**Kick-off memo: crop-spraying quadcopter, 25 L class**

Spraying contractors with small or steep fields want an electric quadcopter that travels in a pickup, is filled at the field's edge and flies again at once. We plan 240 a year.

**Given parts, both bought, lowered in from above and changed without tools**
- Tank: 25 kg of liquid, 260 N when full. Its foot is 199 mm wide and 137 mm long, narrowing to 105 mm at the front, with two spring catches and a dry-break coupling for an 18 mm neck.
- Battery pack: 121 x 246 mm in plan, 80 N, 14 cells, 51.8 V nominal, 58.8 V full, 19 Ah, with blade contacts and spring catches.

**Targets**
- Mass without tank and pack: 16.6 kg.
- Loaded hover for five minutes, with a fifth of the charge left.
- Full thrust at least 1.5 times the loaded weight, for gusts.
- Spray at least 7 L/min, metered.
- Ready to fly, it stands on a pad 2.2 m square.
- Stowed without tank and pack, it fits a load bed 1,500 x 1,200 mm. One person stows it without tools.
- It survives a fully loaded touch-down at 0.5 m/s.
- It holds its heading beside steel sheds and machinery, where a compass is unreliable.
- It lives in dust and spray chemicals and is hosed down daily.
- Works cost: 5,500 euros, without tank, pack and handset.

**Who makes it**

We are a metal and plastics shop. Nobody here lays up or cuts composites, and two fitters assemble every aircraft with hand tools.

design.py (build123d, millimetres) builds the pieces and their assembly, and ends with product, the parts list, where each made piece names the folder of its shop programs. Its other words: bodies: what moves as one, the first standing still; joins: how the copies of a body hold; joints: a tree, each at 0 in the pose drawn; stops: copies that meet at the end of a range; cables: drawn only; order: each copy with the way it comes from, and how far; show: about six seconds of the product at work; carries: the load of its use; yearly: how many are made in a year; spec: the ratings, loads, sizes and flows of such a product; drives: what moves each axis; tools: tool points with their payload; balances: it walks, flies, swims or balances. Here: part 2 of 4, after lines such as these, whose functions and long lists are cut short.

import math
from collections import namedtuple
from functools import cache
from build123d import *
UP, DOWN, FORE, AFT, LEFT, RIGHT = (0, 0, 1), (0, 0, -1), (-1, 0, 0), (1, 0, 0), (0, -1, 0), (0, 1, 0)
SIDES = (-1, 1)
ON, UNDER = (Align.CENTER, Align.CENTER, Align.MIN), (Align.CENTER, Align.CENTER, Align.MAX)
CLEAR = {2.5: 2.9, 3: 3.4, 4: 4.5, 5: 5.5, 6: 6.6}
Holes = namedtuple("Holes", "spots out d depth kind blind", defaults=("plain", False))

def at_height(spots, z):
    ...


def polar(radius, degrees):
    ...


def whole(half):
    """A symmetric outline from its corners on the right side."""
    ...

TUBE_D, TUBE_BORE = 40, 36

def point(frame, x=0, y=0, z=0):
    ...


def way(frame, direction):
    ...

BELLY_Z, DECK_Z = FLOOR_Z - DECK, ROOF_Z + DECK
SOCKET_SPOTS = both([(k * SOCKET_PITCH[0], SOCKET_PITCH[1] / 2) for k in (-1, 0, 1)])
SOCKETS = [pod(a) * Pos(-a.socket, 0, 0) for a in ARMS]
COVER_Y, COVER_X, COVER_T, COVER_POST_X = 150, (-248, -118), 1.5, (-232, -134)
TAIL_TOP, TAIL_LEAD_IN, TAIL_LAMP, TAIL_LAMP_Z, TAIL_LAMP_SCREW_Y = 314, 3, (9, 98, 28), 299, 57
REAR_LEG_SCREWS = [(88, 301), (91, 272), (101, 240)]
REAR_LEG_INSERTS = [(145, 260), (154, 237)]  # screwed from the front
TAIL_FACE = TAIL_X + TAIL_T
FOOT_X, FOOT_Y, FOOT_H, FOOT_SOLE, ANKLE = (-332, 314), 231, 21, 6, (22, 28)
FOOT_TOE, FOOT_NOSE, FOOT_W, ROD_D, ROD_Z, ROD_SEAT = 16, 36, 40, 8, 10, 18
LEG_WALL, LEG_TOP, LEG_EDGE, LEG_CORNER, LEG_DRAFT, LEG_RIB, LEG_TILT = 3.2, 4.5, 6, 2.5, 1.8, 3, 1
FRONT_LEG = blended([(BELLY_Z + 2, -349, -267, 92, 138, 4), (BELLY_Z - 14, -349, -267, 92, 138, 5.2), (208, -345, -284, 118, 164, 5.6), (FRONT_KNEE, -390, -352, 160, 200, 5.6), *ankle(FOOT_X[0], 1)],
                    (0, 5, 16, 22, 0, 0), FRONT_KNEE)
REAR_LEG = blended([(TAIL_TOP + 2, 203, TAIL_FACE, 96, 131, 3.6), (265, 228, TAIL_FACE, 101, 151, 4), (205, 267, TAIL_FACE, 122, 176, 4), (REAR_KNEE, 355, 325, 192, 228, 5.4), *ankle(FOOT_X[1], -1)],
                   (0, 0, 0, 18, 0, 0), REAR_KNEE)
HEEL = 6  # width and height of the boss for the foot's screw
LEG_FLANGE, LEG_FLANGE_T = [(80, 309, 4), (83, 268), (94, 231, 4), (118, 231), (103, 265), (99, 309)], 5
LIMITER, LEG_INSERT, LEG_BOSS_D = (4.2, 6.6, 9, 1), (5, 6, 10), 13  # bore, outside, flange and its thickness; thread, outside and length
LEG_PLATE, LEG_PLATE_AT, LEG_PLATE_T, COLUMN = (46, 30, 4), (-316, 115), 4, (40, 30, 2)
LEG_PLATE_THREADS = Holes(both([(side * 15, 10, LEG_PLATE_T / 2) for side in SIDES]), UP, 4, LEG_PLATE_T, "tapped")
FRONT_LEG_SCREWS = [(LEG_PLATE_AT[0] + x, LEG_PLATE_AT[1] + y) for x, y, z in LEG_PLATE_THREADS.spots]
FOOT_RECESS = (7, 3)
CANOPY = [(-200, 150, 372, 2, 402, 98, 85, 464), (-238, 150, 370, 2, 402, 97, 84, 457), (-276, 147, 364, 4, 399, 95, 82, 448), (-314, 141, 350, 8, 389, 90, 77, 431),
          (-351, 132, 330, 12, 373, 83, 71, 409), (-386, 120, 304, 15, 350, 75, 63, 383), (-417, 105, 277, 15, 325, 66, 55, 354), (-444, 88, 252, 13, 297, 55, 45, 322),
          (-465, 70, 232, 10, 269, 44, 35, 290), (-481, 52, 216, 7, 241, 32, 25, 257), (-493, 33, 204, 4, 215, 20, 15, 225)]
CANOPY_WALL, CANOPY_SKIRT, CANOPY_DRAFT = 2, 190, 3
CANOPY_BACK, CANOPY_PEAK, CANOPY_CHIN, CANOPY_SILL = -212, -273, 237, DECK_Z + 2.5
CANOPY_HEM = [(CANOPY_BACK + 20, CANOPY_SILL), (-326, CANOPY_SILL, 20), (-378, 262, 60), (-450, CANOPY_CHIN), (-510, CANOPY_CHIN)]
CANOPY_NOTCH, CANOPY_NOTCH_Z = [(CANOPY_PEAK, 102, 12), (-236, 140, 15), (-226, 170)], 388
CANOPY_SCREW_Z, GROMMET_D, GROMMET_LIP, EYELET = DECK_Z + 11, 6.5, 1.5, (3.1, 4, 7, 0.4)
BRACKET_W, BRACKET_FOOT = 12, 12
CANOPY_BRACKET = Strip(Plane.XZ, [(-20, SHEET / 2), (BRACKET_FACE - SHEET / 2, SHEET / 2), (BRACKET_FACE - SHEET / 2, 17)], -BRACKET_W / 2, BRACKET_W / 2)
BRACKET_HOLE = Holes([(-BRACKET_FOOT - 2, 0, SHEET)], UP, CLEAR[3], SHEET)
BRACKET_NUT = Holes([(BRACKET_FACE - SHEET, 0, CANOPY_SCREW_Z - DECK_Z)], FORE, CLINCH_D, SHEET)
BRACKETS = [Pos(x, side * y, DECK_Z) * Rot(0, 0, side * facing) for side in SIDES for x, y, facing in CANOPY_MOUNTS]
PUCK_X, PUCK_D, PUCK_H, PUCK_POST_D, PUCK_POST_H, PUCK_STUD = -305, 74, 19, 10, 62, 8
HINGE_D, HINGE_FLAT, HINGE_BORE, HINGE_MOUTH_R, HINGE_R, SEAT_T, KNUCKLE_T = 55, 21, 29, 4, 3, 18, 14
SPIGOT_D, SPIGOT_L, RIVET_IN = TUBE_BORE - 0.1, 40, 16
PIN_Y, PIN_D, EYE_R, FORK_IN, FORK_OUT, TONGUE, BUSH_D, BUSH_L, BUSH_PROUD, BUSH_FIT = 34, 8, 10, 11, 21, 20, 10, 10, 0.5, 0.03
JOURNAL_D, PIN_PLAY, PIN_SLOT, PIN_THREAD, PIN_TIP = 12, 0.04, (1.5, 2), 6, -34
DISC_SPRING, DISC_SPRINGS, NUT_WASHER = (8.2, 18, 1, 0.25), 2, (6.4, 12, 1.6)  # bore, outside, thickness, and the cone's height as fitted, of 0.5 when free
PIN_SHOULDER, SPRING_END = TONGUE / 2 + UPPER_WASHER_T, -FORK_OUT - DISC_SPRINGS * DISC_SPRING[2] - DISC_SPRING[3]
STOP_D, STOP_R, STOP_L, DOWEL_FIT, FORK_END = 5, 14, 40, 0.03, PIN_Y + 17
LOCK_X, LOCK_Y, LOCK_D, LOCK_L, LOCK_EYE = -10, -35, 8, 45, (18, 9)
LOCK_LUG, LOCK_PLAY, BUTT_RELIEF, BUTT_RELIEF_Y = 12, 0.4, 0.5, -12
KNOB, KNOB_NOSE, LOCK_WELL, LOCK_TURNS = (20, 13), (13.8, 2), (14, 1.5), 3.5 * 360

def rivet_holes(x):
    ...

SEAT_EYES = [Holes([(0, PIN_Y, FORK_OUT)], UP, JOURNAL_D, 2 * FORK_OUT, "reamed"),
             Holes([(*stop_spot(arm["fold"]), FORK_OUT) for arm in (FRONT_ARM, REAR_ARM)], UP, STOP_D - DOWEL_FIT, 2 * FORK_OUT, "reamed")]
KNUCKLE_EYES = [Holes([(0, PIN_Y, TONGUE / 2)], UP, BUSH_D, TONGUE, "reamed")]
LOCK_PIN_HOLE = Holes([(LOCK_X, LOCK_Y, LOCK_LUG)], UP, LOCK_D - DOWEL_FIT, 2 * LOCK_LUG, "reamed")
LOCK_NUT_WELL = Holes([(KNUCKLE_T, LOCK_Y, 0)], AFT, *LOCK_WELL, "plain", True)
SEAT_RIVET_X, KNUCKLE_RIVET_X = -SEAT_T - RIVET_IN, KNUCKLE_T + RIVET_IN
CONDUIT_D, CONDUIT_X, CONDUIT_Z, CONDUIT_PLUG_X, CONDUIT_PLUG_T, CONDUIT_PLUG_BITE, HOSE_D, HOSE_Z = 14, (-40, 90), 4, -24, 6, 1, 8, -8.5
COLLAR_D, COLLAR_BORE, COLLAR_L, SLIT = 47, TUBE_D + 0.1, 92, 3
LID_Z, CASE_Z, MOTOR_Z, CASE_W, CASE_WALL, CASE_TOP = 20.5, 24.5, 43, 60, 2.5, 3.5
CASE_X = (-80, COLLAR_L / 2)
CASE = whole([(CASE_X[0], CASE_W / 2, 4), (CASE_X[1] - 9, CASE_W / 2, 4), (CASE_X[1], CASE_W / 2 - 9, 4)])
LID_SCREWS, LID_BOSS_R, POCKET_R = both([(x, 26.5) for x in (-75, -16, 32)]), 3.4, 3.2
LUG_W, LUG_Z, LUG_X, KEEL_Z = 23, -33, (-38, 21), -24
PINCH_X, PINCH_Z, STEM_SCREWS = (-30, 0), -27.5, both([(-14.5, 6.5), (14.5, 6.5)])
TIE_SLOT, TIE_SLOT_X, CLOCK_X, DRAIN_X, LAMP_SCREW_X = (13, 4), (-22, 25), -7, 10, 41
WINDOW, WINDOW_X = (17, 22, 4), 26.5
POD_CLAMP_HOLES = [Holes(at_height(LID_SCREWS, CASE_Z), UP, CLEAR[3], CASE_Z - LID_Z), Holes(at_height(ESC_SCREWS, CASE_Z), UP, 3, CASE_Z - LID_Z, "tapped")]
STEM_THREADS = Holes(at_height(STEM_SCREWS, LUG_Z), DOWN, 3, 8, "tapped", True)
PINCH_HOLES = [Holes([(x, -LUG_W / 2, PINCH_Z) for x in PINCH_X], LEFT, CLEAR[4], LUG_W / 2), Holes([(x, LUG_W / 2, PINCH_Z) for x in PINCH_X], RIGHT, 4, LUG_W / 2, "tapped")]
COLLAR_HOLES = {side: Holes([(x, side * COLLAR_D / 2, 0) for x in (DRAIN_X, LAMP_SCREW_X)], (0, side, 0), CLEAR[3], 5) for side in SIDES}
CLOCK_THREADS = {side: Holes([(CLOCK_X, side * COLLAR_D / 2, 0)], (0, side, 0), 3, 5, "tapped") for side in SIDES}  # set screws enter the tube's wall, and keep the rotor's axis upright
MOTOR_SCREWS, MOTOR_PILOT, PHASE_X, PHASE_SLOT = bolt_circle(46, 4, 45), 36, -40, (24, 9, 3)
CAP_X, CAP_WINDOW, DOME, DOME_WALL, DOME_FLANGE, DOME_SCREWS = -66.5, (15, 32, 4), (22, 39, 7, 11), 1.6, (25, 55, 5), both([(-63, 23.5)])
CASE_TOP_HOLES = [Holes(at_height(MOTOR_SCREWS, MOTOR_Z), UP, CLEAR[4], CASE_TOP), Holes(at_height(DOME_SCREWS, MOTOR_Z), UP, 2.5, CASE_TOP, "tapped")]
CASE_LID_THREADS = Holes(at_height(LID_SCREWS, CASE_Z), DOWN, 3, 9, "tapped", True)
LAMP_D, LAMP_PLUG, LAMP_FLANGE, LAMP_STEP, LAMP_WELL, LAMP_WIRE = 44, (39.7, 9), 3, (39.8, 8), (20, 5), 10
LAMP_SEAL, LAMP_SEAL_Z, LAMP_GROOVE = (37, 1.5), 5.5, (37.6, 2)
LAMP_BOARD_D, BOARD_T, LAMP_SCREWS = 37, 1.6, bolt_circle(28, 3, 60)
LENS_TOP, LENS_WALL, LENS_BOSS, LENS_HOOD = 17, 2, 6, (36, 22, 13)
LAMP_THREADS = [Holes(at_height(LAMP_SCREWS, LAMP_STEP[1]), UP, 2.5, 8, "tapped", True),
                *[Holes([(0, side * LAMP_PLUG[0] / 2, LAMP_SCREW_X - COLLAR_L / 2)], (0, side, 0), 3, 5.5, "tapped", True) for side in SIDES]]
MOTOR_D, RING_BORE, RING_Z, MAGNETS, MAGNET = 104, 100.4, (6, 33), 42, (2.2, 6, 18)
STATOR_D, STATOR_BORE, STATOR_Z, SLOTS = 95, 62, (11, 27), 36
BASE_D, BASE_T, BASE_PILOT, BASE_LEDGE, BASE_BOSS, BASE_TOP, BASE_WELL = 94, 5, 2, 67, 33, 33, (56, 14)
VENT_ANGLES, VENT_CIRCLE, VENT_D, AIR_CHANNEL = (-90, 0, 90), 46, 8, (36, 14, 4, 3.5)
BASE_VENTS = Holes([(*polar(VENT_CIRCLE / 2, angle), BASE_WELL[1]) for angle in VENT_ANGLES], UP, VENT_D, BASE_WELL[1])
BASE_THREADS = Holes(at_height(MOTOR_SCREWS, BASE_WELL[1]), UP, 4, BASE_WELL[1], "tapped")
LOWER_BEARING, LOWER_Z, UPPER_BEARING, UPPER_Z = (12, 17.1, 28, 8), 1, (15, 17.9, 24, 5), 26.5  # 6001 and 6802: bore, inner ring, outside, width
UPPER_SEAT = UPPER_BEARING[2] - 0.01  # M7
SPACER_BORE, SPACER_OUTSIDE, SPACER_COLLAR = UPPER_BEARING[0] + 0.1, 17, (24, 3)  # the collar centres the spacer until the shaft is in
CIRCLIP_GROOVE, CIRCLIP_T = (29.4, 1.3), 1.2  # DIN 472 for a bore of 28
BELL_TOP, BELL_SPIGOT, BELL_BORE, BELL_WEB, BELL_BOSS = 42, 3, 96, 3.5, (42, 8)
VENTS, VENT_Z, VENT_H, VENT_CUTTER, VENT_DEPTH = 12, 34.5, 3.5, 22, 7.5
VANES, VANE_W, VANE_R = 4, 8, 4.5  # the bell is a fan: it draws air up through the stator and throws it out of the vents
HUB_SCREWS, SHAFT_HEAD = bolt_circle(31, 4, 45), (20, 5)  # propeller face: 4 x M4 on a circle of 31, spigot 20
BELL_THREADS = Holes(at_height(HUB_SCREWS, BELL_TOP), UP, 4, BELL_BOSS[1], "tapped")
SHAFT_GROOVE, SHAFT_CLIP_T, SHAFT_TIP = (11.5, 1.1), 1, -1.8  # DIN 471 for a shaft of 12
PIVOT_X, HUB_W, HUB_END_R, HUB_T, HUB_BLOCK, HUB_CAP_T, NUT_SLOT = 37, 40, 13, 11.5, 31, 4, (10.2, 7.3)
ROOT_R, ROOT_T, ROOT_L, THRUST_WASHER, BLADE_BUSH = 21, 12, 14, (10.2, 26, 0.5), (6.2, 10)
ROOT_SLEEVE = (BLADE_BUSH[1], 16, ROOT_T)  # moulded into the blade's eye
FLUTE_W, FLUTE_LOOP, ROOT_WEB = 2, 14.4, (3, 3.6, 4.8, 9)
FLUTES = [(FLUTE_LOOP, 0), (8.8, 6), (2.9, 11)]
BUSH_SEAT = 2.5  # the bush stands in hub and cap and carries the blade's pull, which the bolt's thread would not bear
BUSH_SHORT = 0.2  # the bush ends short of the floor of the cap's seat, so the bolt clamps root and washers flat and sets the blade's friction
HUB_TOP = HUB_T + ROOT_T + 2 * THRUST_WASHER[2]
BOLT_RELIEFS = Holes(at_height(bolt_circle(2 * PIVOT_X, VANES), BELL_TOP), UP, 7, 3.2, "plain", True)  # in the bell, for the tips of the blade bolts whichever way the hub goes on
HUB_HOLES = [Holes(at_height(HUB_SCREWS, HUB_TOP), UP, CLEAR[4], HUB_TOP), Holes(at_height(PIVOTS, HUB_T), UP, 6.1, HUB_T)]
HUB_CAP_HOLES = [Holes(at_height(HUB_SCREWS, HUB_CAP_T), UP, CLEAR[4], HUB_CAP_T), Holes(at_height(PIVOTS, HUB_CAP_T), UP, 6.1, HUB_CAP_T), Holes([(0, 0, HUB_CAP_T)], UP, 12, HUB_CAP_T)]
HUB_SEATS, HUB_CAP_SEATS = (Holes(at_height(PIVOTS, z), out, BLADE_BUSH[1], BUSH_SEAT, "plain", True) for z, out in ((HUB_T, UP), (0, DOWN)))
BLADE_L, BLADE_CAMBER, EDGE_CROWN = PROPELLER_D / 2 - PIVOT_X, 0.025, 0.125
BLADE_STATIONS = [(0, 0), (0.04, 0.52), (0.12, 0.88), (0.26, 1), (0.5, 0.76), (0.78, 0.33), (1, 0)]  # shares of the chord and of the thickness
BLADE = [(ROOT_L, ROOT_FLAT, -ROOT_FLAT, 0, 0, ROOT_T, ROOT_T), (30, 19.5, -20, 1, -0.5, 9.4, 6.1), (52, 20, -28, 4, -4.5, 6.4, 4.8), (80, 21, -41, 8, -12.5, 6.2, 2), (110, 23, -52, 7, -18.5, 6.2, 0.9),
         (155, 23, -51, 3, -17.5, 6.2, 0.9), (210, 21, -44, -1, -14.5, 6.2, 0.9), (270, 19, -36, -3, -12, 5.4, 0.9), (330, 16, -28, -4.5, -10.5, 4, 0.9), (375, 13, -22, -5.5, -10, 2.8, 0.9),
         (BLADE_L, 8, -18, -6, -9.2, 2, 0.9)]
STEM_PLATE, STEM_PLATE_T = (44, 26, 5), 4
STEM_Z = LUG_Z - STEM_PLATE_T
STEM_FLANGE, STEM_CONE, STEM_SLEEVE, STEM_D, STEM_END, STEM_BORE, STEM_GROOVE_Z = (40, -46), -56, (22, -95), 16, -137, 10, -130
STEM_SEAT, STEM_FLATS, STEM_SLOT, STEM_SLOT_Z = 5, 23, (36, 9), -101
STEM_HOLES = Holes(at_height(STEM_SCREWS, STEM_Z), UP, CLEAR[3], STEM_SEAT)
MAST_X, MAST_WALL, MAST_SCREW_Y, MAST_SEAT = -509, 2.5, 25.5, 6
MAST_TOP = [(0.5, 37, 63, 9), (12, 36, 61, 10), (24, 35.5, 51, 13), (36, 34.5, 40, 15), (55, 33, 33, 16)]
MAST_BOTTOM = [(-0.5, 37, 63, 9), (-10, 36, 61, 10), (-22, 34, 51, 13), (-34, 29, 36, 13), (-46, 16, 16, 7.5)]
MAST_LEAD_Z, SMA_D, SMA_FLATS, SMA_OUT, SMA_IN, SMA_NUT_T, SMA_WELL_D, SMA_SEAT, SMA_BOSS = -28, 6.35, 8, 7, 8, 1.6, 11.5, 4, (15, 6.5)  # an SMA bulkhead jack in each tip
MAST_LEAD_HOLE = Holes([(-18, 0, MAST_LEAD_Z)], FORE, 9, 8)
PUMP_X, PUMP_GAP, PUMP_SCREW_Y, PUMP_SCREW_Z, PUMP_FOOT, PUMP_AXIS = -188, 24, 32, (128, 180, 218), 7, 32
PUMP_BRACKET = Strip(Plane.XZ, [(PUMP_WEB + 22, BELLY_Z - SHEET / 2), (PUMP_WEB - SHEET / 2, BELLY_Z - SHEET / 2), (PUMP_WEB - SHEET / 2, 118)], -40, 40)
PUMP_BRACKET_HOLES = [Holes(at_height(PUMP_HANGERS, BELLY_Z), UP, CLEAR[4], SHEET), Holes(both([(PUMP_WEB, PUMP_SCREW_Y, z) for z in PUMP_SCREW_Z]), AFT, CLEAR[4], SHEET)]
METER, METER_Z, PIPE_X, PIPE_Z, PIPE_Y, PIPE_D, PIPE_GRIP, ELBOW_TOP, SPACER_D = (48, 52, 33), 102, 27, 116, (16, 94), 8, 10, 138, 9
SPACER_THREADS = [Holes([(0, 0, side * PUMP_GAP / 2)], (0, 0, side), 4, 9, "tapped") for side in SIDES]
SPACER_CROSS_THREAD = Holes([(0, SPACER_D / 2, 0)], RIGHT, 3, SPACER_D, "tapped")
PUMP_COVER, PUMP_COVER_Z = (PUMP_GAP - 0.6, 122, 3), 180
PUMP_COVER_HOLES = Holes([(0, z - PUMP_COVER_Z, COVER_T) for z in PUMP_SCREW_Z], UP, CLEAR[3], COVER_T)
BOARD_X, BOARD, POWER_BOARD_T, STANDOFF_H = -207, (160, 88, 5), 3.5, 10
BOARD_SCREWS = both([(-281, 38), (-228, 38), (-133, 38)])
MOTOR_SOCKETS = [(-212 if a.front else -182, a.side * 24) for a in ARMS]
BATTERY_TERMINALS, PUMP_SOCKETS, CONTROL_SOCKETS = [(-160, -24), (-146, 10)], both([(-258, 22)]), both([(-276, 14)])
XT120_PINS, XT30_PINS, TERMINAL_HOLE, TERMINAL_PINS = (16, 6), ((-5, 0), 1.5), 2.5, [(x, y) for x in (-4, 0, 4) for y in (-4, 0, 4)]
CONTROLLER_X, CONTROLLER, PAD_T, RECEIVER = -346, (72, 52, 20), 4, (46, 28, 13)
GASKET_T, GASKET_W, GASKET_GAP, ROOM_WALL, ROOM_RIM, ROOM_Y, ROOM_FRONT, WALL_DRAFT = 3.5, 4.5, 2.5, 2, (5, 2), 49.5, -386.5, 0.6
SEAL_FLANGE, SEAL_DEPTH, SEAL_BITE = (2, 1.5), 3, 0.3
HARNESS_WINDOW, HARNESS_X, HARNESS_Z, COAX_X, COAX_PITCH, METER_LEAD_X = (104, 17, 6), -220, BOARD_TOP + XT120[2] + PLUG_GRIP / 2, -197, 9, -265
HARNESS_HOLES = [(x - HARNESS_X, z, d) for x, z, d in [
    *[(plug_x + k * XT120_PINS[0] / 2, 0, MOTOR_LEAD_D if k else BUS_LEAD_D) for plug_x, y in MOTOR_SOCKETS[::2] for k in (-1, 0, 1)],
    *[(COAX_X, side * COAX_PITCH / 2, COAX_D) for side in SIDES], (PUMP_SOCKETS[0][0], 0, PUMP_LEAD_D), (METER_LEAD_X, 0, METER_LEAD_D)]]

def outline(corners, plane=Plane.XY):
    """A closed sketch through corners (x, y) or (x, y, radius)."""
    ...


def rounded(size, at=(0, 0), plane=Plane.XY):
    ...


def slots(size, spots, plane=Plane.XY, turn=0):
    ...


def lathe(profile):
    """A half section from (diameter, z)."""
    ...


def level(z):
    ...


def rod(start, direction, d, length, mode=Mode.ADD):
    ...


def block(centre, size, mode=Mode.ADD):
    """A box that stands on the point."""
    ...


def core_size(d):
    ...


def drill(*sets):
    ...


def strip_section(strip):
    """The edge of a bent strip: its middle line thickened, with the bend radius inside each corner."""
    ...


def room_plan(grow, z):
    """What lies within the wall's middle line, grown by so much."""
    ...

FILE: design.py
def make_room_gasket():
    with BuildPart() as gasket:
        extrude(room_plan(GASKET_W / 2, 0), GASKET_T, UP)
        extrude(room_plan(-GASKET_W / 2, 0), GASKET_T, UP, mode=Mode.SUBTRACT)
    return gasket.part


def make_harness_seal():
    (length, width, radius), (lip, thick) = HARNESS_WINDOW, SEAL_FLANGE
    with BuildPart() as seal:
        extrude(rounded((length + 2 * lip, width + 2 * lip, radius + lip)), thick)
        extrude(rounded((length - 0.1, width - 0.1, radius)), -SEAL_DEPTH, taper=1)
        drill(*[Holes([(x, y, thick)], UP, d - SEAL_BITE, thick + SEAL_DEPTH) for x, y, d in HARNESS_HOLES])
    return seal.part


# ======== Landing gear

def leg_section(row, hollow=False):
    """A level cut through a leg, or through its channel, which runs out past the open face."""
    z, closed, opened, y0, y1, wall = row
    inward, wall = math.copysign(1, opened - closed), wall * hollow
    back, front = closed + inward * wall, opened + inward * wall
    lean = lambda x: wall + inward * (opened - x) * math.tan(math.radians(LEG_DRAFT))
    radius = LEG_CORNER if hollow else LEG_EDGE
    return outline([(front, y0 + lean(front)), (back, y0 + lean(back), radius), (back, y1 - lean(back), radius), (front, y1 - lean(front))], level(z))


def slab(rows, z, below, above, thick):
    """A wall across a leg at height z; its faces slope by these angles as they run to the open side."""
    closed, opened = rows[0][1:3]
    inward = math.copysign(1, opened - closed)
    near = min(rows, key=lambda row: abs(row[0] - z))
    middle = (near[1] + near[2]) / 2
    edge = lambda run, rise, angle: (middle + inward * run, z + rise + run * math.tan(math.radians(angle)))
    return outline([edge(-75, -thick / 2, below), edge(75, -thick / 2, below), edge(75, thick / 2, above), edge(-75, thick / 2, above)], Plane.XZ)


@cache
def leg_channel(front):
    """The channel in a right leg, between its two end walls; a rear leg has a ribbed boss for each insert."""
    rows, tilt = (FRONT_LEG, -LEG_TILT) if front else (REAR_LEG, 0)
    with BuildPart() as channel:
        loft([leg_section(row, hollow=True) for row in rows], ruled=True)
        extrude(slab(rows, (BELLY_Z if front else TAIL_TOP) + 5 - LEG_TOP, tilt + 1, 0, 10), 300, both=True, mode=Mode.SUBTRACT)
        extrude(slab(rows, FOOT_SOLE - 5 + LEG_WALL, 0, tilt - 1, 10), 300, both=True, mode=Mode.SUBTRACT)
        with Locations(Plane((FOOT_X[not front], FOOT_Y, FOOT_SOLE + HEEL / 2), z_dir=AFT if front else FORE)):
            Cone(HEEL / 2 + 0.6, HEEL / 2 - 0.6, 30, mode=Mode.SUBTRACT)
        for y, z in [] if front else REAR_LEG_INSERTS:
            with BuildPart(mode=Mode.SUBTRACT):
                extrude(slab(rows, z, 0.6, -0.6, LEG_RIB), 300, both=True)
                with Locations(Plane((TAIL_FACE - 5, y, z), z_dir=AFT)):
                    Cone(LEG_BOSS_D / 2, LEG_BOSS_D / 2 + 0.7, 70, align=ON)
                    Cylinder(LEG_INSERT[1] / 2, LEG_INSERT[2] + 5, align=ON, mode=Mode.SUBTRACT)
                    Cone(LEG_INSERT[1] / 2, LEG_INSERT[1] / 2 - 0.7, 70, align=ON, mode=Mode.SUBTRACT)
    return channel.part


@cache
def leg_body(front):
    """The outside of a right leg."""
    rows, tilt = (FRONT_LEG, -LEG_TILT) if front else (REAR_LEG, 0)
    with BuildPart() as body:
        loft([leg_section(row) for row in rows], ruled=True)
        extrude(slab(rows, (BELLY_Z if front else TAIL_TOP) + 5, tilt + 1, 0, 10), 300, both=True, mode=Mode.SUBTRACT)
        extrude(slab(rows, FOOT_SOLE - 5, 0, tilt - 1, 10), 300, both=True, mode=Mode.SUBTRACT)
        if not front:
            extrude(outline(LEG_FLANGE, Plane.YZ.offset(TAIL_FACE)), LEG_FLANGE_T, taper=LEG_DRAFT)
    return body.part


def leg_holes(front, side=1):
    """For the leg's own screws and the foot's; a front leg also clears the head of an arm socket's screw."""
    pilot = Holes([(FOOT_X[not front], side * FOOT_Y, FOOT_SOLE - 1)], DOWN, 2.3, HEEL + 2)
    if front:
        top = lambda spots, d: Holes([(x, side * y, BELLY_Z) for x, y in spots], UP, d, LEG_TOP + 1)
        return [top(FRONT_LEG_SCREWS, CLEAR[4]), top([point(SOCKETS[1], *SOCKET_SPOTS[-1])[:2]], 8.5), pilot]
    return [Holes([(TAIL_FACE + LEG_FLANGE_T, side * y, z) for y, z in REAR_LEG_SCREWS], AFT, LIMITER[1] - 0.1, LEG_FLANGE_T), pilot]


def leg(front, side):
    with BuildPart() as part:
        add(leg_body(front))
        add(leg_channel(front), mode=Mode.SUBTRACT)
        drill(*leg_holes(front))
        if side < 0:
            mirror(about=Plane.XZ, mode=Mode.REPLACE)
    return part.part


def make_front_left_leg():
    return leg(True, -1)


def make_front_right_leg():
    return leg(True, 1)


def make_rear_left_leg():
    return leg(False, -1)


def make_rear_right_leg():
    return leg(False, 1)


def make_leg_plate():
    with BuildPart() as plate:
        extrude(rounded(LEG_PLATE), LEG_PLATE_T / 2, both=True)
        drill(LEG_PLATE_THREADS)
    return plate.part


def foot_plan(z, inset):
    half = FOOT_W / 2 - inset
    return outline(whole([(inset - FOOT_TOE, half, 7), (FOOT_TOE - inset, half, 7), (FOOT_TOE + 3 - inset, 9 - inset, 3), (FOOT_NOSE - inset, 8 - inset, 3)]), level(z))


@cache
def foot_body():
    with BuildPart() as body:
        loft([foot_plan(0, 1.5), foot_plan(3, 0), foot_plan(FOOT_H - 4, 0.5)], ruled=True)
        loft([rounded((2 * FOOT_TOE - 2, FOOT_W - 2, 6.5), plane=level(FOOT_H - 4)), rounded((2 * FOOT_TOE - 5, FOOT_W - 7, 5), plane=level(FOOT_H))])
        extrude(rounded((ANKLE[0] - 0.2, ANKLE[1] - 0.6, 2), plane=level(FOOT_SOLE)), FOOT_H, mode=Mode.SUBTRACT)
        drill(Holes([(0, 0, 0)], DOWN, *FOOT_RECESS), Holes([(0, 0, 0)], DOWN, 3.2, FOOT_SOLE))
    return body.part


def make_foot():
    with BuildPart() as foot:
        add(foot_body())
        rod((ROD_SEAT, 0, ROD_Z), AFT, ROD_D - 0.2, FOOT_NOSE, Mode.SUBTRACT)
    return foot.part


# ======== Canopy

def canopy_corners(row):
    x, half, belt, tuck, shoulder, foot, top, crest = row
    lean = math.tan(math.radians(CANOPY_DRAFT))
    side = lambda z: half - (z - DECK_Z) * lean
    rise = crest - shoulder
    return [Vector(x, y, z) for y, z in ((side(CANOPY_SKIRT), CANOPY_SKIRT), (side(belt), belt), (side(shoulder) - tuck, shoulder), (foot, shoulder + 0.2 * rise), (top, crest - 0.1 * rise), (top / 2, crest), (0, crest))]


def canopy_section(k, wall):
    """The k-th section, with rounded creases; a wall moves each facet inward, further where the skin slopes along x."""
    corners = canopy_corners(CANOPY[k])
    before, after = canopy_corners(CANOPY[max(k - 1, 0)]), canopy_corners(CANOPY[min(k + 1, len(CANOPY) - 1)])
    facets = []
    for i, (a, b) in enumerate(zip(corners, corners[1:])):
        normal = Vector(AFT).cross(b - a).normalized()
        drift = (after[i] + after[i + 1]) - (before[i] + before[i + 1])
        facets.append((normal, wall * math.hypot(1, drift.dot(normal) / drift.X)))
    moved = [corners[0] + Vector(0, facets[0][1] / facets[0][0].Y, 0)]
    for corner, (m, p), (n, q) in zip(corners[1:], facets, facets[1:]):
        c = m.dot(n)
        moved.append(corner + ((m * (p - c * q) + n * (q - c * p)) / (1 - c * c) if c < 0.9 else (m * p + n * q) / (1 + c)))
    moved.append(corners[-1] + facets[-1][0] * facets[-1][1])
    edges, last = [], moved[0]
    for a, b, c, (back, on) in zip(moved, moved[1:], moved[2:], ((0.1, 0.25), (0.6, 0.4), (0.3, 0.35), (0.45, 0.4), (0.5, 0.9))):
        start, end = b + (a - b) * back, b + (c - b) * on
        edges += [Edge.make_line(last, start), Edge.make_bezier(start, b, end)]
        last = end
    twin = lambda p: Vector(p.X, -p.Y, p.Z)
    return Wire([*edges, Edge.make_line(last, twin(last)), *[e.mirror(Plane.XZ) for e in edges[::-1]], Edge.make_line(twin(moved[0]), moved[0])])


@cache
def canopy_body(wall=0):
    return Solid.make_loft([canopy_section(k, wall) for k in range(len(CANOPY))])


def canopy_skirt():
    """What is trimmed off below the hem."""
    return outline([*CANOPY_HEM, (CANOPY_HEM[-1][0], CANOPY_SKIRT - 10), (CANOPY_HEM[0][0], CANOPY_SKIRT - 10)], Plane.XZ)


def canopy_notch():
    """What is trimmed off the back to clear the tank."""
    return outline(whole([*CANOPY_NOTCH, (CANOPY_BACK + 20, CANOPY_NOTCH[-1][1])]), level(CANOPY_NOTCH_Z))


def canopy_holes():
    return [Holes([point(b, 5, 0, CANOPY_SCREW_Z - DECK_Z)], way(b, AFT), GROMMET_D, 10) for b in BRACKETS]


def make_canopy():
    with BuildPart() as canopy:
        add(canopy_body())
        extrude(canopy_skirt(), 200, both=True, mode=Mode.SUBTRACT)
        split(bisect_by=Plane.YZ.offset(CANOPY_BACK), keep=Keep.BOTTOM)
        add(canopy_body(CANOPY_WALL), mode=Mode.SUBTRACT)
        extrude(canopy_notch(), 100, mode=Mode.SUBTRACT)
        drill(*canopy_holes())
    return canopy.part


def make_canopy_bracket():
    with BuildPart() as bracket:
        extrude(strip_section(CANOPY_BRACKET), BRACKET_W)
        drill(BRACKET_HOLE, BRACKET_NUT)
    return bracket.part


PUCK_POST = [(PUCK_POST_D - 1, 0), (PUCK_POST_D, 0.5), (PUCK_POST_D, PUCK_POST_H), (4.5, PUCK_POST_H), (4.5, PUCK_POST_H + 2), (6, PUCK_POST_H + 2), (6, PUCK_POST_H + PUCK_STUD - 0.7), (4.6, PUCK_POST_H + PUCK_STUD)]
PUCK_POST_THREAD = Holes([(0, 0, 0)], DOWN, 4, 11, "tapped", True)


def make_puck_post():
    with BuildPart() as post:
        revolve(lathe([(0, 0), *PUCK_POST, (0, PUCK_POST[-1][1])]))
        drill(PUCK_POST_THREAD)
    return post.part


# ======== Arm hinge

def lock_lug():
    return rounded((LOCK_LUG - LOCK_Y, 2 * LOCK_LUG, HINGE_R), ((LOCK_Y - LOCK_LUG) / 2, 0))


def lock_slot(floor, width):
    """Open toward the lug's end, and so far in from the bolt's axis."""
    return rounded((HINGE_D, width + LOCK_PLAY, HINGE_R), (LOCK_Y + floor - HINGE_D / 2, 0))


def seat_section():
    """A disc with a fork on one side and the lock's lug on the other."""
    with BuildSketch(Plane.YZ) as sketch:
        Circle(HINGE_D / 2)
        Rectangle(FORK_END, 2 * FORK_OUT, align=(Align.MIN, Align.CENTER))
        add(lock_lug())
        fillet([v for v in sketch.vertices() if abs(math.hypot(v.X, v.Y) - HINGE_D / 2) < 0.01], 2 * HINGE_R)
        with Locations((HINGE_FLAT, 0)):
            RectangleRounded(FORK_END, 2 * FORK_IN, HINGE_R, align=(Align.MIN, Align.CENTER), mode=Mode.SUBTRACT)
        add(lock_slot(LOCK_EYE[0] / 2 + LOCK_PLAY, LOCK_EYE[1]), mode=Mode.SUBTRACT)
    return sketch.sketch


def knuckle_section():
    """A disc with a tongue on one side and the lock's lug on the other."""
    with BuildSketch(Plane.YZ) as sketch:
        Circle(HINGE_D / 2)
        with Locations((HINGE_FLAT, 0)):
            Rectangle(HINGE_D, HINGE_D, align=(Align.MIN, Align.CENTER), mode=Mode.SUBTRACT)
        Rectangle(FORK_END, TONGUE, align=(Align.MIN, Align.CENTER))
        add(lock_lug())
        fillet([v for v in sketch.vertices() if abs(v.X) < HINGE_D / 2 and abs(v.Y) < LOCK_LUG + 1], HINGE_R)
        add(lock_slot(LOCK_D / 2, LOCK_D), mode=Mode.SUBTRACT)
    return sketch.sketch


def hinge_half(section, thick, eyes):
    """Block, eyes, spigot and bore; a negative thickness lies toward the frame."""
    outward = (math.copysign(1, thick), 0, 0)
    with BuildPart() as half:
        extrude(section, thick)
        for low, high in eyes:
            rod((0, PIN_Y, low), UP, 2 * EYE_R, high - low)
        rod((thick, 0, 0), outward, SPIGOT_D, SPIGOT_L)
        rod((0, 0, 0), outward, HINGE_BORE, abs(thick) + SPIGOT_L, Mode.SUBTRACT)
        chamfer(half.edges().group_by(Axis((0, 0, 0), outward))[-1], 0.8)
        fillet([e for e in half.edges().filter_by(GeomType.CIRCLE) if e.arc_center.length < 0.01 and e.radius < TUBE_D / 2], HINGE_MOUTH_R)
    return half.part


def make_hinge_seat():
    with BuildPart() as seat:
        add(hinge_half(seat_section(), -SEAT_T, [(FORK_IN, FORK_OUT), (-FORK_OUT, -FORK_IN)]))
        drill(*SEAT_EYES, LOCK_PIN_HOLE, *rivet_holes(SEAT_RIVET_X))
    return seat.part


def make_hinge_knuckle():
    with BuildPart() as knuckle:
        add(hinge_half(knuckle_section(), KNUCKLE_T, [(-TONGUE / 2, TONGUE / 2)]))
        block((0, BUTT_RELIEF_Y - HINGE_D / 2, -HINGE_D / 2), (2 * BUTT_RELIEF, HINGE_D, HINGE_D), Mode.SUBTRACT)
        rod((0, PIN_Y + STOP_R, -TONGUE / 2), UP, STOP_D, TONGUE, Mode.SUBTRACT)
        drill(*KNUCKLE_EYES, LOCK_NUT_WELL, *rivet_holes(KNUCKLE_RIVET_X))
    return knuckle.part


# From the tip up: thread, relief, shank and journal.
PIN_SHANK_END = -FORK_OUT - DISC_SPRINGS * DISC_SPRING[2] + 0.4
HINGE_PIN = [(PIN_THREAD - 1.4, PIN_TIP), (PIN_THREAD, PIN_TIP + 0.7), (PIN_THREAD, PIN_SHANK_END - 1.6), (4.6, PIN_SHANK_END - 1.6), (4.6, PIN_SHANK_END), (PIN_D - 1, PIN_SHANK_END),
             (PIN_D - PIN_PLAY, PIN_SHANK_END + 0.5), (PIN_D - PIN_PLAY, PIN_SHOULDER), (JOURNAL_D - PIN_PLAY, PIN_SHOULDER), (JOURNAL_D - PIN_PLAY, FORK_OUT + 1.5), (JOURNAL_D - 1, FORK_OUT + PIN_SLOT[1])]
KNOB_TOP = KNOB_NOSE[1] + KNOB[1]
LOCK_NUT = [(KNOB_NOSE[0] - 0.6, 0), (KNOB_NOSE[0], 0.3), KNOB_NOSE, (KNOB[0] - 1, KNOB_NOSE[1]), (KNOB[0], KNOB_NOSE[1] + 0.5), (KNOB[0], KNOB_TOP - 1), (KNOB[0] - 2, KNOB_TOP)]
LOCK_NUT_THREAD = Holes([(0, 0, 0)], DOWN, LOCK_D, KNOB_TOP, "tapped")


def make_hinge_pin():
    with BuildPart() as pin:
        revolve(lathe([(0, PIN_TIP), *HINGE_PIN, (0, HINGE_PIN[-1][1])]))
        block((0, 0, FORK_OUT), (JOURNAL_D, *PIN_SLOT), Mode.SUBTRACT)
    return pin.part


def make_conduit_plug():
    with BuildPart() as plug:
        Cylinder((HINGE_BORE + CONDUIT_PLUG_BITE) / 2, CONDUIT_PLUG_T, align=ON)
        drill(*[Holes([(-z, 0, 0)], DOWN, d, CONDUIT_PLUG_T) for z, d in ((CONDUIT_Z, CONDUIT_D), (HOSE_Z, HOSE_D))])
    return plug.part


def make_lock_nut():
    with BuildPart() as nut:
        revolve(lathe([(0, 0), *LOCK_NUT, (0, KNOB_TOP)]))
        drill(LOCK_NUT_THREAD)
    return nut.part


# ======== Pod

def collar_section():
    """The extrusion: collar, lid and lugs."""
    with BuildSketch(Plane.YZ) as sketch:
        Circle(COLLAR_D / 2)
        with Locations((0, LUG_Z)):
            Rectangle(LUG_W, -LUG_Z, align=(Align.CENTER, Align.MIN))
        with Locations((0, LID_Z)):
            Rectangle(CASE_W, CASE_Z - LID_Z, align=(Align.CENTER, Align.MIN))
        fillet([v for v in sketch.vertices() if abs(v.X) < CASE_W / 2 - 1], 1)
        Circle(COLLAR_BORE / 2, mode=Mode.SUBTRACT)
    return sketch.sketch


def make_pod_clamp():
    with BuildPart() as clamp:
        extrude(Pos(CASE_X[0], 0, 0) * collar_section(), CASE_X[1] - CASE_X[0])
        with BuildSketch(level(LID_Z - 1)):
            Rectangle(2 * COLLAR_L, 2 * CASE_W)
            add(outline(CASE), mode=Mode.SUBTRACT)
        extrude(amount=CASE_Z, mode=Mode.SUBTRACT)
        block((-COLLAR_L, 0, LUG_Z), (COLLAR_L, CASE_W, LID_Z - LUG_Z), Mode.SUBTRACT)
        for end, side in zip(LUG_X, SIDES):
            block((end + side * 20, 0, LUG_Z), (40, CASE_W, KEEL_Z - LUG_Z), Mode.SUBTRACT)
        block((0, 0, LUG_Z), (COLLAR_L, SLIT, -LUG_Z), Mode.SUBTRACT)
        extrude(rounded(WINDOW, (WINDOW_X, 0)), CASE_Z, mode=Mode.SUBTRACT)
        extrude(slots(TIE_SLOT, [(x, 0) for x in TIE_SLOT_X], Plane.XZ, 90), COLLAR_D, both=True, mode=Mode.SUBTRACT)
        drill(*POD_CLAMP_HOLES, STEM_THREADS, *PINCH_HOLES, *COLLAR_HOLES.values(), *CLOCK_THREADS.values())
    return clamp.part


def case_pocket():
    """The controller's room, with a boss round each lid screw."""
    side, boss, r = CASE_W / 2 - CASE_WALL, LID_SCREWS[-1][1] - LID_BOSS_R, POCKET_R
    first, middle, last = sorted({x for x, y in LID_SCREWS})
    bay = lambda a, b: [(a + LID_BOSS_R, boss, 1), (a + LID_BOSS_R + 4.4, side, r), (b - LID_BOSS_R - 4.4, side, r), (b - LID_BOSS_R, boss, 1)]
    return outline(whole([(CASE_X[0] + CASE_WALL, boss, r), *bay(first, middle), *bay(middle, last), (CASE_X[1] - 6, boss, r), (CASE_X[1] - CASE_WALL, boss - 3.5, r)]), level(CASE_Z))


def make_pod_case():
    with BuildPart() as case:
        extrude(outline(CASE, level(CASE_Z)), MOTOR_Z - CASE_Z)
        extrude(case_pocket(), MOTOR_Z - CASE_TOP - CASE_Z, mode=Mode.SUBTRACT)
        rod((0, 0, CASE_Z), UP, MOTOR_PILOT, MOTOR_Z, Mode.SUBTRACT)
        extrude(phase_slot(), MOTOR_Z, mode=Mode.SUBTRACT)
        extrude(rounded(CAP_WINDOW, (CAP_X, 0)), MOTOR_Z, mode=Mode.SUBTRACT)
        drill(*CASE_TOP_HOLES, CASE_LID_THREADS)
    return case.part


def make_capacitor_cover():
    length, width, radius, height = DOME
    with BuildPart() as cover:
        extrude(rounded(DOME_FLANGE, (CAP_X, 0)), DOME_WALL, taper=2)
        extrude(rounded(DOME, (CAP_X, 0)), height, taper=4)
        fillet(cover.edges().group_by(Axis.Z)[-1], 2 * DOME_WALL)
        with BuildPart(mode=Mode.SUBTRACT) as room:
            extrude(rounded((length - 2 * DOME_WALL, width - 2 * DOME_WALL, radius - DOME_WALL), (CAP_X, 0)), height - DOME_WALL, taper=4)
            fillet(room.edges().group_by(Axis.Z)[-1], DOME_WALL)
        drill(Holes(at_height(DOME_SCREWS, DOME_WALL), UP, CLEAR[2.5], DOME_WALL))
    return cover.part


LAMP_HOLDER = [(LAMP_PLUG[0] - 1.6, -LAMP_PLUG[1]), (LAMP_PLUG[0], 0.8 - LAMP_PLUG[1]), (LAMP_PLUG[0], 0), (LAMP_D, 0), (LAMP_D, LAMP_FLANGE), (LAMP_STEP[0], LAMP_FLANGE),
               (LAMP_STEP[0], LAMP_SEAL_Z - LAMP_GROOVE[1] / 2), (LAMP_GROOVE[0], LAMP_SEAL_Z - LAMP_GROOVE[1] / 2), (LAMP_GROOVE[0], LAMP_SEAL_Z + LAMP_GROOVE[1] / 2),
               (LAMP_STEP[0], LAMP_SEAL_Z + LAMP_GROOVE[1] / 2), (LAMP_STEP[0], LAMP_STEP[1] - 0.5), (LAMP_STEP[0] - 1, LAMP_STEP[1])]

def make_lamp_holder():
    with BuildPart() as holder:
        revolve(lathe([*LAMP_HOLDER, (LAMP_WIRE, LAMP_STEP[1]), (LAMP_WIRE, LAMP_WELL[1]), (LAMP_WELL[0], LAMP_WELL[1]), (LAMP_WELL[0], -LAMP_PLUG[1])]))
        drill(*LAMP_THREADS)
    return holder.part


def make_lamp_board():
    with BuildPart() as board:
        Cylinder(LAMP_BOARD_D / 2, BOARD_T, align=ON)
        drill(Holes(at_height(LAMP_SCREWS, BOARD_T), UP, 2.7, BOARD_T))
    return board.part


def make_lamp_lens():
    """A cup over the lamp, with a drip hood below it (+X is down)."""
    reach, width, top = LENS_HOOD
    bore, seat = LAMP_D - 2 * LENS_WALL, LAMP_STEP[1] + BOARD_T
    with BuildPart() as lens:
        extrude(rounded((reach / 2 + 2, width, 6), (0.75 * reach - 1, 0), level(LAMP_FLANGE)), top - LAMP_FLANGE, taper=3)
        extrude(rounded((reach - LAMP_D / 2 - LENS_WALL, width - 2 * LENS_WALL, 4), ((reach + LAMP_D / 2 - LENS_WALL) / 2 + 0.2, 0), level(LAMP_FLANGE)), top - LAMP_FLANGE - LENS_WALL, taper=3, mode=Mode.SUBTRACT)
        revolve(lathe([(0, LAMP_FLANGE), (LAMP_D, LAMP_FLANGE), (LAMP_D - 0.5, LENS_TOP, 3), (0, LENS_TOP)]))
        revolve(lathe([(0, LAMP_FLANGE), (bore + 0.05, LAMP_FLANGE), (bore - 0.4, LENS_TOP - LENS_WALL, 1), (0, LENS_TOP - LENS_WALL)]), mode=Mode.SUBTRACT)
        with Locations(*at_height(LAMP_SCREWS, seat)):
            Cone(LENS_BOSS / 2 - 0.15, LENS_BOSS / 2, LENS_TOP - LENS_WALL - seat, align=ON)
            Cone(CLEAR[2.5] / 2 + 0.15, CLEAR[2.5] / 2, LENS_TOP - seat, align=ON, mode=Mode.SUBTRACT)
    return lens.part


# ======== Motor and propeller

BASE_OUTSIDE = [(MOTOR_PILOT - 1, -BASE_PILOT), (MOTOR_PILOT - 0.05, 0.5 - BASE_PILOT), (MOTOR_PILOT - 0.05, 0), (BASE_D, 0), (BASE_D, BASE_T - 1), (BASE_D - 2, BASE_T), (BASE_LEDGE, BASE_T), (BASE_LEDGE, STATOR_Z[0]),
                (STATOR_BORE - 0.06, STATOR_Z[0]), (STATOR_BORE - 0.06, STATOR_Z[1] - 0.8), (STATOR_BORE - 1.6, STATOR_Z[1]), (BASE_BOSS, STATOR_Z[1]), (BASE_BOSS, BASE_TOP - 0.5), (BASE_BOSS - 1, BASE_TOP)]
BASE_INSIDE = [(LOWER_BEARING[2] + 0.8, -BASE_PILOT), (LOWER_BEARING[2], 0.4 - BASE_PILOT), (LOWER_BEARING[2], LOWER_Z + LOWER_BEARING[3]), (UPPER_BEARING[2] + 0.6, LOWER_Z + LOWER_BEARING[3]),
               (UPPER_BEARING[2] + 0.6, UPPER_Z - 1), (UPPER_SEAT, UPPER_Z - 0.2), (UPPER_SEAT, UPPER_Z + UPPER_BEARING[3]), (UPPER_BEARING[2] - 2.5, UPPER_Z + UPPER_BEARING[3]), (UPPER_BEARING[2] - 2.5, BASE_TOP)]


def air_channels():
    with BuildSketch() as sketch:
        for angle in VENT_ANGLES:
            with Locations(polar((VENT_CIRCLE - VENT_D + AIR_CHANNEL[0]) / 2, angle)):
                RectangleRounded(*AIR_CHANNEL[:3], rotation=angle)
    return sketch.sketch


def phase_slot(z=0, inset=0):
    length, width, radius = PHASE_SLOT
    return rounded((width - 2 * inset, length - 2 * inset, radius - inset), (PHASE_X, 0), level(z))


def make_motor_base():
    with BuildPart() as base:
        revolve(lathe(BASE_OUTSIDE + BASE_INSIDE[::-1]))
        rod((0, 0, LOWER_Z), DOWN, *CIRCLIP_GROOVE, Mode.SUBTRACT)
        with BuildSketch(level(BASE_WELL[1])):
            Circle(BASE_WELL[0] / 2)
            Circle(BASE_BOSS / 2, mode=Mode.SUBTRACT)
        extrude(amount=BASE_TOP, mode=Mode.SUBTRACT)
        extrude(phase_slot(), BASE_T, mode=Mode.SUBTRACT)
        extrude(air_channels(), AIR_CHANNEL[3], mode=Mode.SUBTRACT)
        drill(BASE_VENTS, BASE_THREADS)
    return base.part


SPACER_L = UPPER_Z - LOWER_Z - LOWER_BEARING[3]
SPACER = [(SPACER_OUTSIDE, 0), *[(d, (SPACER_L + side * SPACER_COLLAR[1]) / 2) for side in SIDES for d in (SPACER_COLLAR[0], SPACER_OUTSIDE)[::side]], (SPACER_OUTSIDE, SPACER_L)]


def make_bearing_spacer():
    """Stands between the inner rings: it backs the upper bearing while the shaft is pressed in, and keeps it in its seat."""
    with BuildPart() as spacer:
        revolve(lathe([*SPACER, (SPACER_BORE + 0.6, SPACER_L), (SPACER_BORE, SPACER_L - 0.3), (SPACER_BORE, 0.3), (SPACER_BORE + 0.6, 0)]))
    return spacer.part


BELL_OUTSIDE = [(RING_BORE - 0.9, RING_Z[1] - BELL_SPIGOT), (RING_BORE - 0.06, RING_Z[1] - BELL_SPIGOT + 0.4), (RING_BORE - 0.06, RING_Z[1]), (MOTOR_D, RING_Z[1]), (MOTOR_D, BELL_TOP - 1.5), (MOTOR_D - 3, BELL_TOP)]
BELL_UNDER, VENT_R = BELL_TOP - BELL_BOSS[1], MOTOR_D / 2 + VENT_CUTTER / 2 - VENT_DEPTH


def bell_pockets():
    """The rooms between the vanes."""
    with BuildSketch(level(BELL_UNDER)) as sketch:
        Circle(BELL_BORE / 2)
        Circle(BELL_BOSS[0] / 2, mode=Mode.SUBTRACT)
        with PolarLocations(MOTOR_D / 4, VANES):
            Rectangle(MOTOR_D / 2, VANE_W, mode=Mode.SUBTRACT)
        fillet(sketch.vertices(), VANE_R)
    return sketch.sketch


def make_motor_bell():
    with BuildPart() as bell:
        revolve(lathe([*BELL_OUTSIDE, (UPPER_BEARING[0] + 1, BELL_TOP), (UPPER_BEARING[0], BELL_TOP - 0.5), (UPPER_BEARING[0], BELL_UNDER), (BELL_BORE, BELL_UNDER), (BELL_BORE, BELL_OUTSIDE[0][1])]))
        extrude(bell_pockets(), BELL_BOSS[1] - BELL_WEB, mode=Mode.SUBTRACT)
        with Locations((0, 0, VENT_Z)), PolarLocations(VENT_R, VENTS, 180 / VENTS):
            Cylinder(VENT_CUTTER / 2, VENT_H, align=ON, mode=Mode.SUBTRACT)
        drill(BELL_THREADS, BOLT_RELIEFS)
    return bell.part


LOWER_SEAT_D, UPPER_SEAT_D, BELL_SEAT_D = LOWER_BEARING[0] + 0.005, UPPER_BEARING[0] + 0.005, UPPER_BEARING[0] + 0.04  # k5, k5 and a press fit
SHAFT = [(LOWER_BEARING[0] - 1, SHAFT_TIP), (LOWER_SEAT_D, SHAFT_TIP + 0.5), (LOWER_SEAT_D, LOWER_Z + LOWER_BEARING[3]), (UPPER_BEARING[0] - 0.2, LOWER_Z + LOWER_BEARING[3]),
         (UPPER_BEARING[0] - 0.2, UPPER_Z - 1), (UPPER_SEAT_D, UPPER_Z - 0.5), (UPPER_SEAT_D, BELL_UNDER - 1), (BELL_SEAT_D, BELL_UNDER - 0.5), (BELL_SEAT_D, BELL_TOP),
         (SHAFT_HEAD[0] - 0.04, BELL_TOP), (SHAFT_HEAD[0] - 0.04, BELL_TOP + SHAFT_HEAD[1] - 0.6), (SHAFT_HEAD[0] - 1.2, BELL_TOP + SHAFT_HEAD[1])]


def make_motor_shaft():
    with BuildPart() as shaft:
        revolve(lathe([(0, SHAFT[0][1]), *SHAFT, (0, SHAFT[-1][1])]))
        with BuildSketch(level(LOWER_Z)):
            Circle(LOWER_BEARING[0])
            Circle(SHAFT_GROOVE[0] / 2, mode=Mode.SUBTRACT)
        extrude(amount=-SHAFT_GROOVE[1], mode=Mode.SUBTRACT)
    return shaft.part


def hub_plan():
    end, waist = PIVOT_X + HUB_END_R, HUB_W / 2
    return outline(whole([(-end, HUB_END_R - 1, 10), (-HUB_BLOCK / 2 + 4, waist, 20), (HUB_BLOCK / 2 - 4, waist, 20), (end, HUB_END_R - 1, 10)]))


def nut_slots():
    """Open-ended slots that keep the locknuts from turning."""
    return slots((32, NUT_SLOT[0]), [(side * (PIVOT_X + 8), 0) for side in SIDES])


def make_hub():
    with BuildPart() as hub:
        extrude(hub_plan(), HUB_TOP)
        for side in SIDES:
            block((side * (HUB_BLOCK / 2 + PIVOT_X), 0, HUB_T), (2 * PIVOT_X, HUB_W, HUB_TOP), Mode.SUBTRACT)
        extrude(nut_slots(), NUT_SLOT[1], mode=Mode.SUBTRACT)
        rod((0, 0, 0), UP, SHAFT_HEAD[0], HUB_TOP, Mode.SUBTRACT)
        chamfer(hub.edges().filter_by(GeomType.CIRCLE).group_by(Axis.Z)[0].sort_by_distance((0, 0, 0))[0], 0.5)
        drill(*HUB_HOLES, HUB_SEATS)
    return hub.part


def make_hub_cap():
    with BuildPart() as cap:
        extrude(hub_plan(), HUB_CAP_T)
        chamfer(cap.edges().group_by(Axis.Z)[-1], 1)
        drill(*HUB_CAP_HOLES, HUB_CAP_SEATS)
    return cap.part


def make_blade_bush():
    with BuildPart() as bush:
        Cylinder(BLADE_BUSH[1] / 2 - 0.02, HUB_TOP - HUB_T + 2 * BUSH_SEAT - BUSH_SHORT, align=ON)
        chamfer(bush.edges().filter_by(GeomType.CIRCLE), 0.3)
        Hole(BLADE_BUSH[0] / 2)
    return bush.part


def camber_point(row, along, rise=0):
    """A point of the section's middle line, from 0 at the leading to 1 at the trailing edge."""
    x, lead, trail, lead_z, trail_z = row[:5]
    camber = BLADE_CAMBER * (lead - trail) * min(1, (lead_z - trail_z) / 4)
    return Vector(x, lead + (trail - lead) * along, lead_z + (trail_z - lead_z) * along + 4 * camber * along * (1 - along) + rise)


def blade_section(row):
    thick, edge = row[5:]
    upper, lower = ([camber_point(row, along, side * (edge + share * (thick - edge)) / 2) for along, share in BLADE_STATIONS] for side in (1, -1))
    curve = lambda points: Edge.make_spline(points, parameters=[along for along, share in BLADE_STATIONS])
    crown = lambda k, side: Edge.make_three_point_arc(upper[k], (upper[k] + lower[k]) / 2 + Vector(0, side * EDGE_CROWN * edge, 0), lower[k])
    return Face(Wire([curve(upper), crown(-1, -1), curve(lower), crown(0, 1)]))


def flute(y, start, side):
    """A flute from the side: its floor follows the middle of the first sections, and rises out of the last."""
    floor = [(row[0], camber_point(row, (row[1] - y) / (row[1] - row[2]), side * web / 2).Z) for row, web in zip(BLADE, ROOT_WEB)]
    return outline([(start, side * ROOT_T), (start, floor[0][1], 1) if start else (start, floor[0][1]), *floor, (floor[-1][0], side * ROOT_T)], Plane.XZ.offset(-y))


def blade(clockwise):
    """Pulls with 5.5 kN at full throttle, on a brass sleeve: 20 MPa across the eye, and about 60 at the edge of its hole."""
    root = blade_section((0, *BLADE[0][1:]))
    with BuildPart() as part:
        loft([blade_section(row) for row in BLADE])
        extrude(root, ROOT_L, AFT)
        revolve(root.split(Plane.XZ, Keep.BOTTOM), Axis.Z, 180)
        rod((0, 0, -ROOT_T / 2), UP, ROOT_SLEEVE[1], ROOT_T, Mode.SUBTRACT)
        for side in SIDES:
            for y, start in FLUTES + [(-y, start) for y, start in FLUTES]:
                extrude(flute(y, start, side), FLUTE_W / 2, both=True, mode=Mode.SUBTRACT)
            with BuildSketch(Plane.YZ), Locations((FLUTE_LOOP, side * (ROOT_WEB[0] + ROOT_T) / 2)):
                Rectangle(FLUTE_W, ROOT_T)
            revolve(axis=Axis.Z, revolution_arc=180, mode=Mode.SUBTRACT)
        if clockwise:
            mirror(about=Plane.XZ, mode=Mode.REPLACE)
    return part.part


def make_clockwise_blade():
    return blade(True)


def make_anticlockwise_blade():
    return blade(False)


# ======== Drop stem, masts, pump mounts, distribution board

STEM_PLATE_HOLES = Holes(at_height(STEM_SCREWS, LUG_Z), UP, CLEAR[3], STEM_PLATE_T)
STEM = [(STEM_FLANGE[0], STEM_Z), STEM_FLANGE, (STEM_SLEEVE[0], STEM_CONE), STEM_SLEEVE, (STEM_D, STEM_SLEEVE[1] - 2), (STEM_D, STEM_GROOVE_Z + 2.5), (STEM_D - 1.5, STEM_GROOVE_Z + 2.5),
        (STEM_D - 1.5, STEM_GROOVE_Z - 2.5), (STEM_D, STEM_GROOVE_Z - 2.5), (STEM_D, STEM_END + 0.6), (STEM_D - 1.2, STEM_END)]


def make_stem_plate():
    with BuildPart() as plate:
        extrude(rounded(STEM_PLATE, plane=level(STEM_Z)), STEM_PLATE_T)
        drill(STEM_PLATE_HOLES)
    return plate.part


def make_drop_stem():
    """The hose enters by the slot and runs down the bore to the nozzle."""
    with BuildPart() as stem:
        revolve(lathe([*STEM, (STEM_BORE, STEM_END), (STEM_BORE, STEM_Z)]))
        extrude(slots(STEM_SLOT, [(0, STEM_SLOT_Z)], Plane.YZ, 90), -STEM_SLEEVE[0], mode=Mode.SUBTRACT)
        for side in SIDES:
            block((side * STEM_FLATS, 0, STEM_CONE), (STEM_FLATS, STEM_FLANGE[0], STEM_Z - STEM_SEAT - STEM_CONE), Mode.SUBTRACT)  # seats for the screws
        drill(STEM_HOLES)
    return stem.part


def mast_wells(rows):
    """The floor and the size of the wells over the screws, and the hole under them."""
    return (10, 4.5, 2.3) if rows[-1][0] > 0 else (rows[0][0] - MAST_SEAT, 6.2, CLEAR[3])


def mast_body(rows):
    """A hollow cone with a saddle for the tube, a boss on each side and one for an aerial's jack."""
    start, tip, (floor, well, hole) = rows[0][0], rows[-1][0], mast_wells(rows)
    out = math.copysign(1, tip)
    screws = lambda z: [Plane((0, side * MAST_SCREW_Y, z), z_dir=(0, 0, out)) for side in SIDES]
    with BuildPart() as half:
        loft([rounded(size, plane=level(z)) for z, *size in rows], ruled=True)
        with BuildPart(mode=Mode.SUBTRACT):
            loft([rounded((length - 2.1 * MAST_WALL, width - 2.3 * MAST_WALL, radius - 1.2 * MAST_WALL), plane=level(z)) for z, length, width, radius in rows], ruled=True)
            rod((0, 0, tip), (0, 0, -out), 60, MAST_WALL, Mode.SUBTRACT)
            with Locations(Plane((0, 0, tip), z_dir=(0, 0, -out))):
                Cone(SMA_BOSS[0] / 2, SMA_BOSS[0] / 2 - 0.3, SMA_BOSS[1], align=ON, mode=Mode.SUBTRACT)
            with Locations(*screws(start)):
                Cone(well / 2 + 2, well / 2 + 2.7, 40, align=ON, mode=Mode.SUBTRACT)
        rod((-30, 0, 0), AFT, TUBE_D, 60, Mode.SUBTRACT)
        drill(Holes([(0, 0, tip)], (0, 0, out), SMA_WELL_D, SMA_NUT_T), Holes([(0, 0, tip)], (0, 0, out), SMA_D + 0.15, SMA_SEAT))
        extrude(hexagon(SMA_FLATS + 0.2, tip - out * SMA_SEAT), -out * (SMA_BOSS[1] - SMA_SEAT), mode=Mode.SUBTRACT)
        with Locations(*screws(floor)):
            Cone(well / 2, well / 2 + 0.7, 40, align=ON, mode=Mode.SUBTRACT)
            Cylinder(hole / 2, abs(floor), align=UNDER, mode=Mode.SUBTRACT)
    return half.part


def make_mast_top():
    return mast_body(MAST_TOP)


def make_mast_bottom():
    with BuildPart() as half:
        add(mast_body(MAST_BOTTOM))
        drill(MAST_LEAD_HOLE)
    return half.part


def make_pump_bracket():
    with BuildPart() as bracket:
        extrude(strip_section(PUMP_BRACKET), PUMP_BRACKET.end - PUMP_BRACKET.start)
        drill(*PUMP_BRACKET_HOLES)
    return bracket.part


def make_pump_spacer():
    with BuildPart() as spacer:
        Cylinder(SPACER_D / 2, PUMP_GAP)
        chamfer(spacer.edges().filter_by(GeomType.CIRCLE), 0.3)
        Hole(core_size(4) / 2)
        drill(*SPACER_THREADS, SPACER_CROSS_THREAD)
    return spacer.part


def make_pump_cover():
    with BuildPart() as cover:
        extrude(rounded(PUMP_COVER), COVER_T)
        drill(PUMP_COVER_HOLES)
    return cover.part


def make_spray_pipe():
    with BuildPart() as pipe:
        Cylinder(PIPE_D / 2, PIPE_Y[1] - PIPE_Y[0], align=ON)
        Hole(PIPE_D / 2 - 1)
    return pipe.part


def make_controller_pad():
    with BuildPart() as pad:
        extrude(rounded((CONTROLLER[0] - 6, CONTROLLER[1] - 6, 4)), PAD_T)
    return pad.part


def make_distribution_board():
    with BuildPart() as board:
        extrude(rounded(BOARD), POWER_BOARD_T)
        drill(Holes([(x - BOARD_X, y, POWER_BOARD_T) for x, y in BOARD_SCREWS], UP, 3.2, POWER_BOARD_T),
              Holes([(x - BOARD_X + side * XT120_PINS[0] / 2, y, POWER_BOARD_T) for x, y in MOTOR_SOCKETS for side in SIDES], UP, XT120_PINS[1], POWER_BOARD_T),
              Holes([(x - BOARD_X + dx, y, POWER_BOARD_T) for x, y in PUMP_SOCKETS for dx in XT30_PINS[0]], UP, XT30_PINS[1], POWER_BOARD_T),
              Holes([(x - BOARD_X + dx, y + dy, POWER_BOARD_T) for x, y in BATTERY_TERMINALS for dx, dy in TERMINAL_PINS], UP, TERMINAL_HOLE, POWER_BOARD_T))
    return board.part


# ======== Bought parts

def hexagon(flats, z):
    with BuildSketch(level(z)) as sketch:
        RegularPolygon(flats / 2, 6, major_radius=False)
    return sketch.sketch


@cache
def screw(standard, d, length):
    """ISO4762 socket cap, ISO7380 button head, ISO4026 set screw or a pan-head TAPPING screw."""
    head, high, key = {"ISO4762": {3: (5.5, 3, 2.5), 4: (7, 4, 3)}, "ISO7380": {2.5: (4.7, 1.4, 1.5), 3: (5.7, 1.65, 2), 4: (7.6, 2.2, 2.5), 5: (9.5, 2.75, 3), 6: (10.5, 3.3, 4)},
                       "ISO4026": {3: (3, 0, 1.5), 4: (4, 0, 2)}, "TAPPING": {2.9: (5.5, 2.4, 2)}}[standard][d]
    crown = {"ISO4762": [(head, 0), (head, 0.9 * high), (0.9 * head, high)], "ISO4026": []}.get(standard, [(head, 0), (head, 0.15 * high), (0.85 * head, 0.55 * high), (0.45 * head, high)])
    with BuildPart() as part:
        revolve(lathe([(0, -length), (0.78 * d, -length), (d, 0.12 * d - length), (d, 0), *crown, (0, high)]))
        extrude(hexagon(key, high), -(0.55 * high or 2), mode=Mode.SUBTRACT)
    return part.part


@cache
def locknut(d):
    flats, hex_h, high = {4: (7, 3.2, 5), 6: (10, 5.2, 7)}[d]
    with BuildPart() as nut:
        extrude(hexagon(flats, 0), hex_h)
        with Locations((0, 0, hex_h)):
            Cone(0.47 * flats, 0.4 * flats, high - hex_h, align=ON)
        Hole(d / 2)
    return nut.part


@cache
def ring(bore, outside, high):
    with BuildPart() as part:
        Cylinder(outside / 2, high, align=ON)
        Hole(bore / 2)
    return part.part


def dowel(d, length, lead_in=0.3):
    with BuildPart() as pin:
        Cylinder(d / 2, length, align=ON)
        chamfer(pin.edges().filter_by(GeomType.CIRCLE), lead_in)
    return pin.part


def eye_bolt():
    outside, thick = LOCK_EYE
    with BuildPart() as bolt:
        Sphere(outside / 2)
        Box(thick, outside + 1, outside + 1, mode=Mode.INTERSECT)
        add(stud(LOCK_D, LOCK_L))
        rod((-thick, 0, 0), AFT, LOCK_D + 0.1, 2 * thick, Mode.SUBTRACT)
    return bolt.part


def heat_set_insert():
    thread_d, outside, length = LEG_INSERT
    with BuildPart() as insert:
        Cylinder(outside / 2, length, align=UNDER)
        Hole(thread_d / 2)
    return insert.part
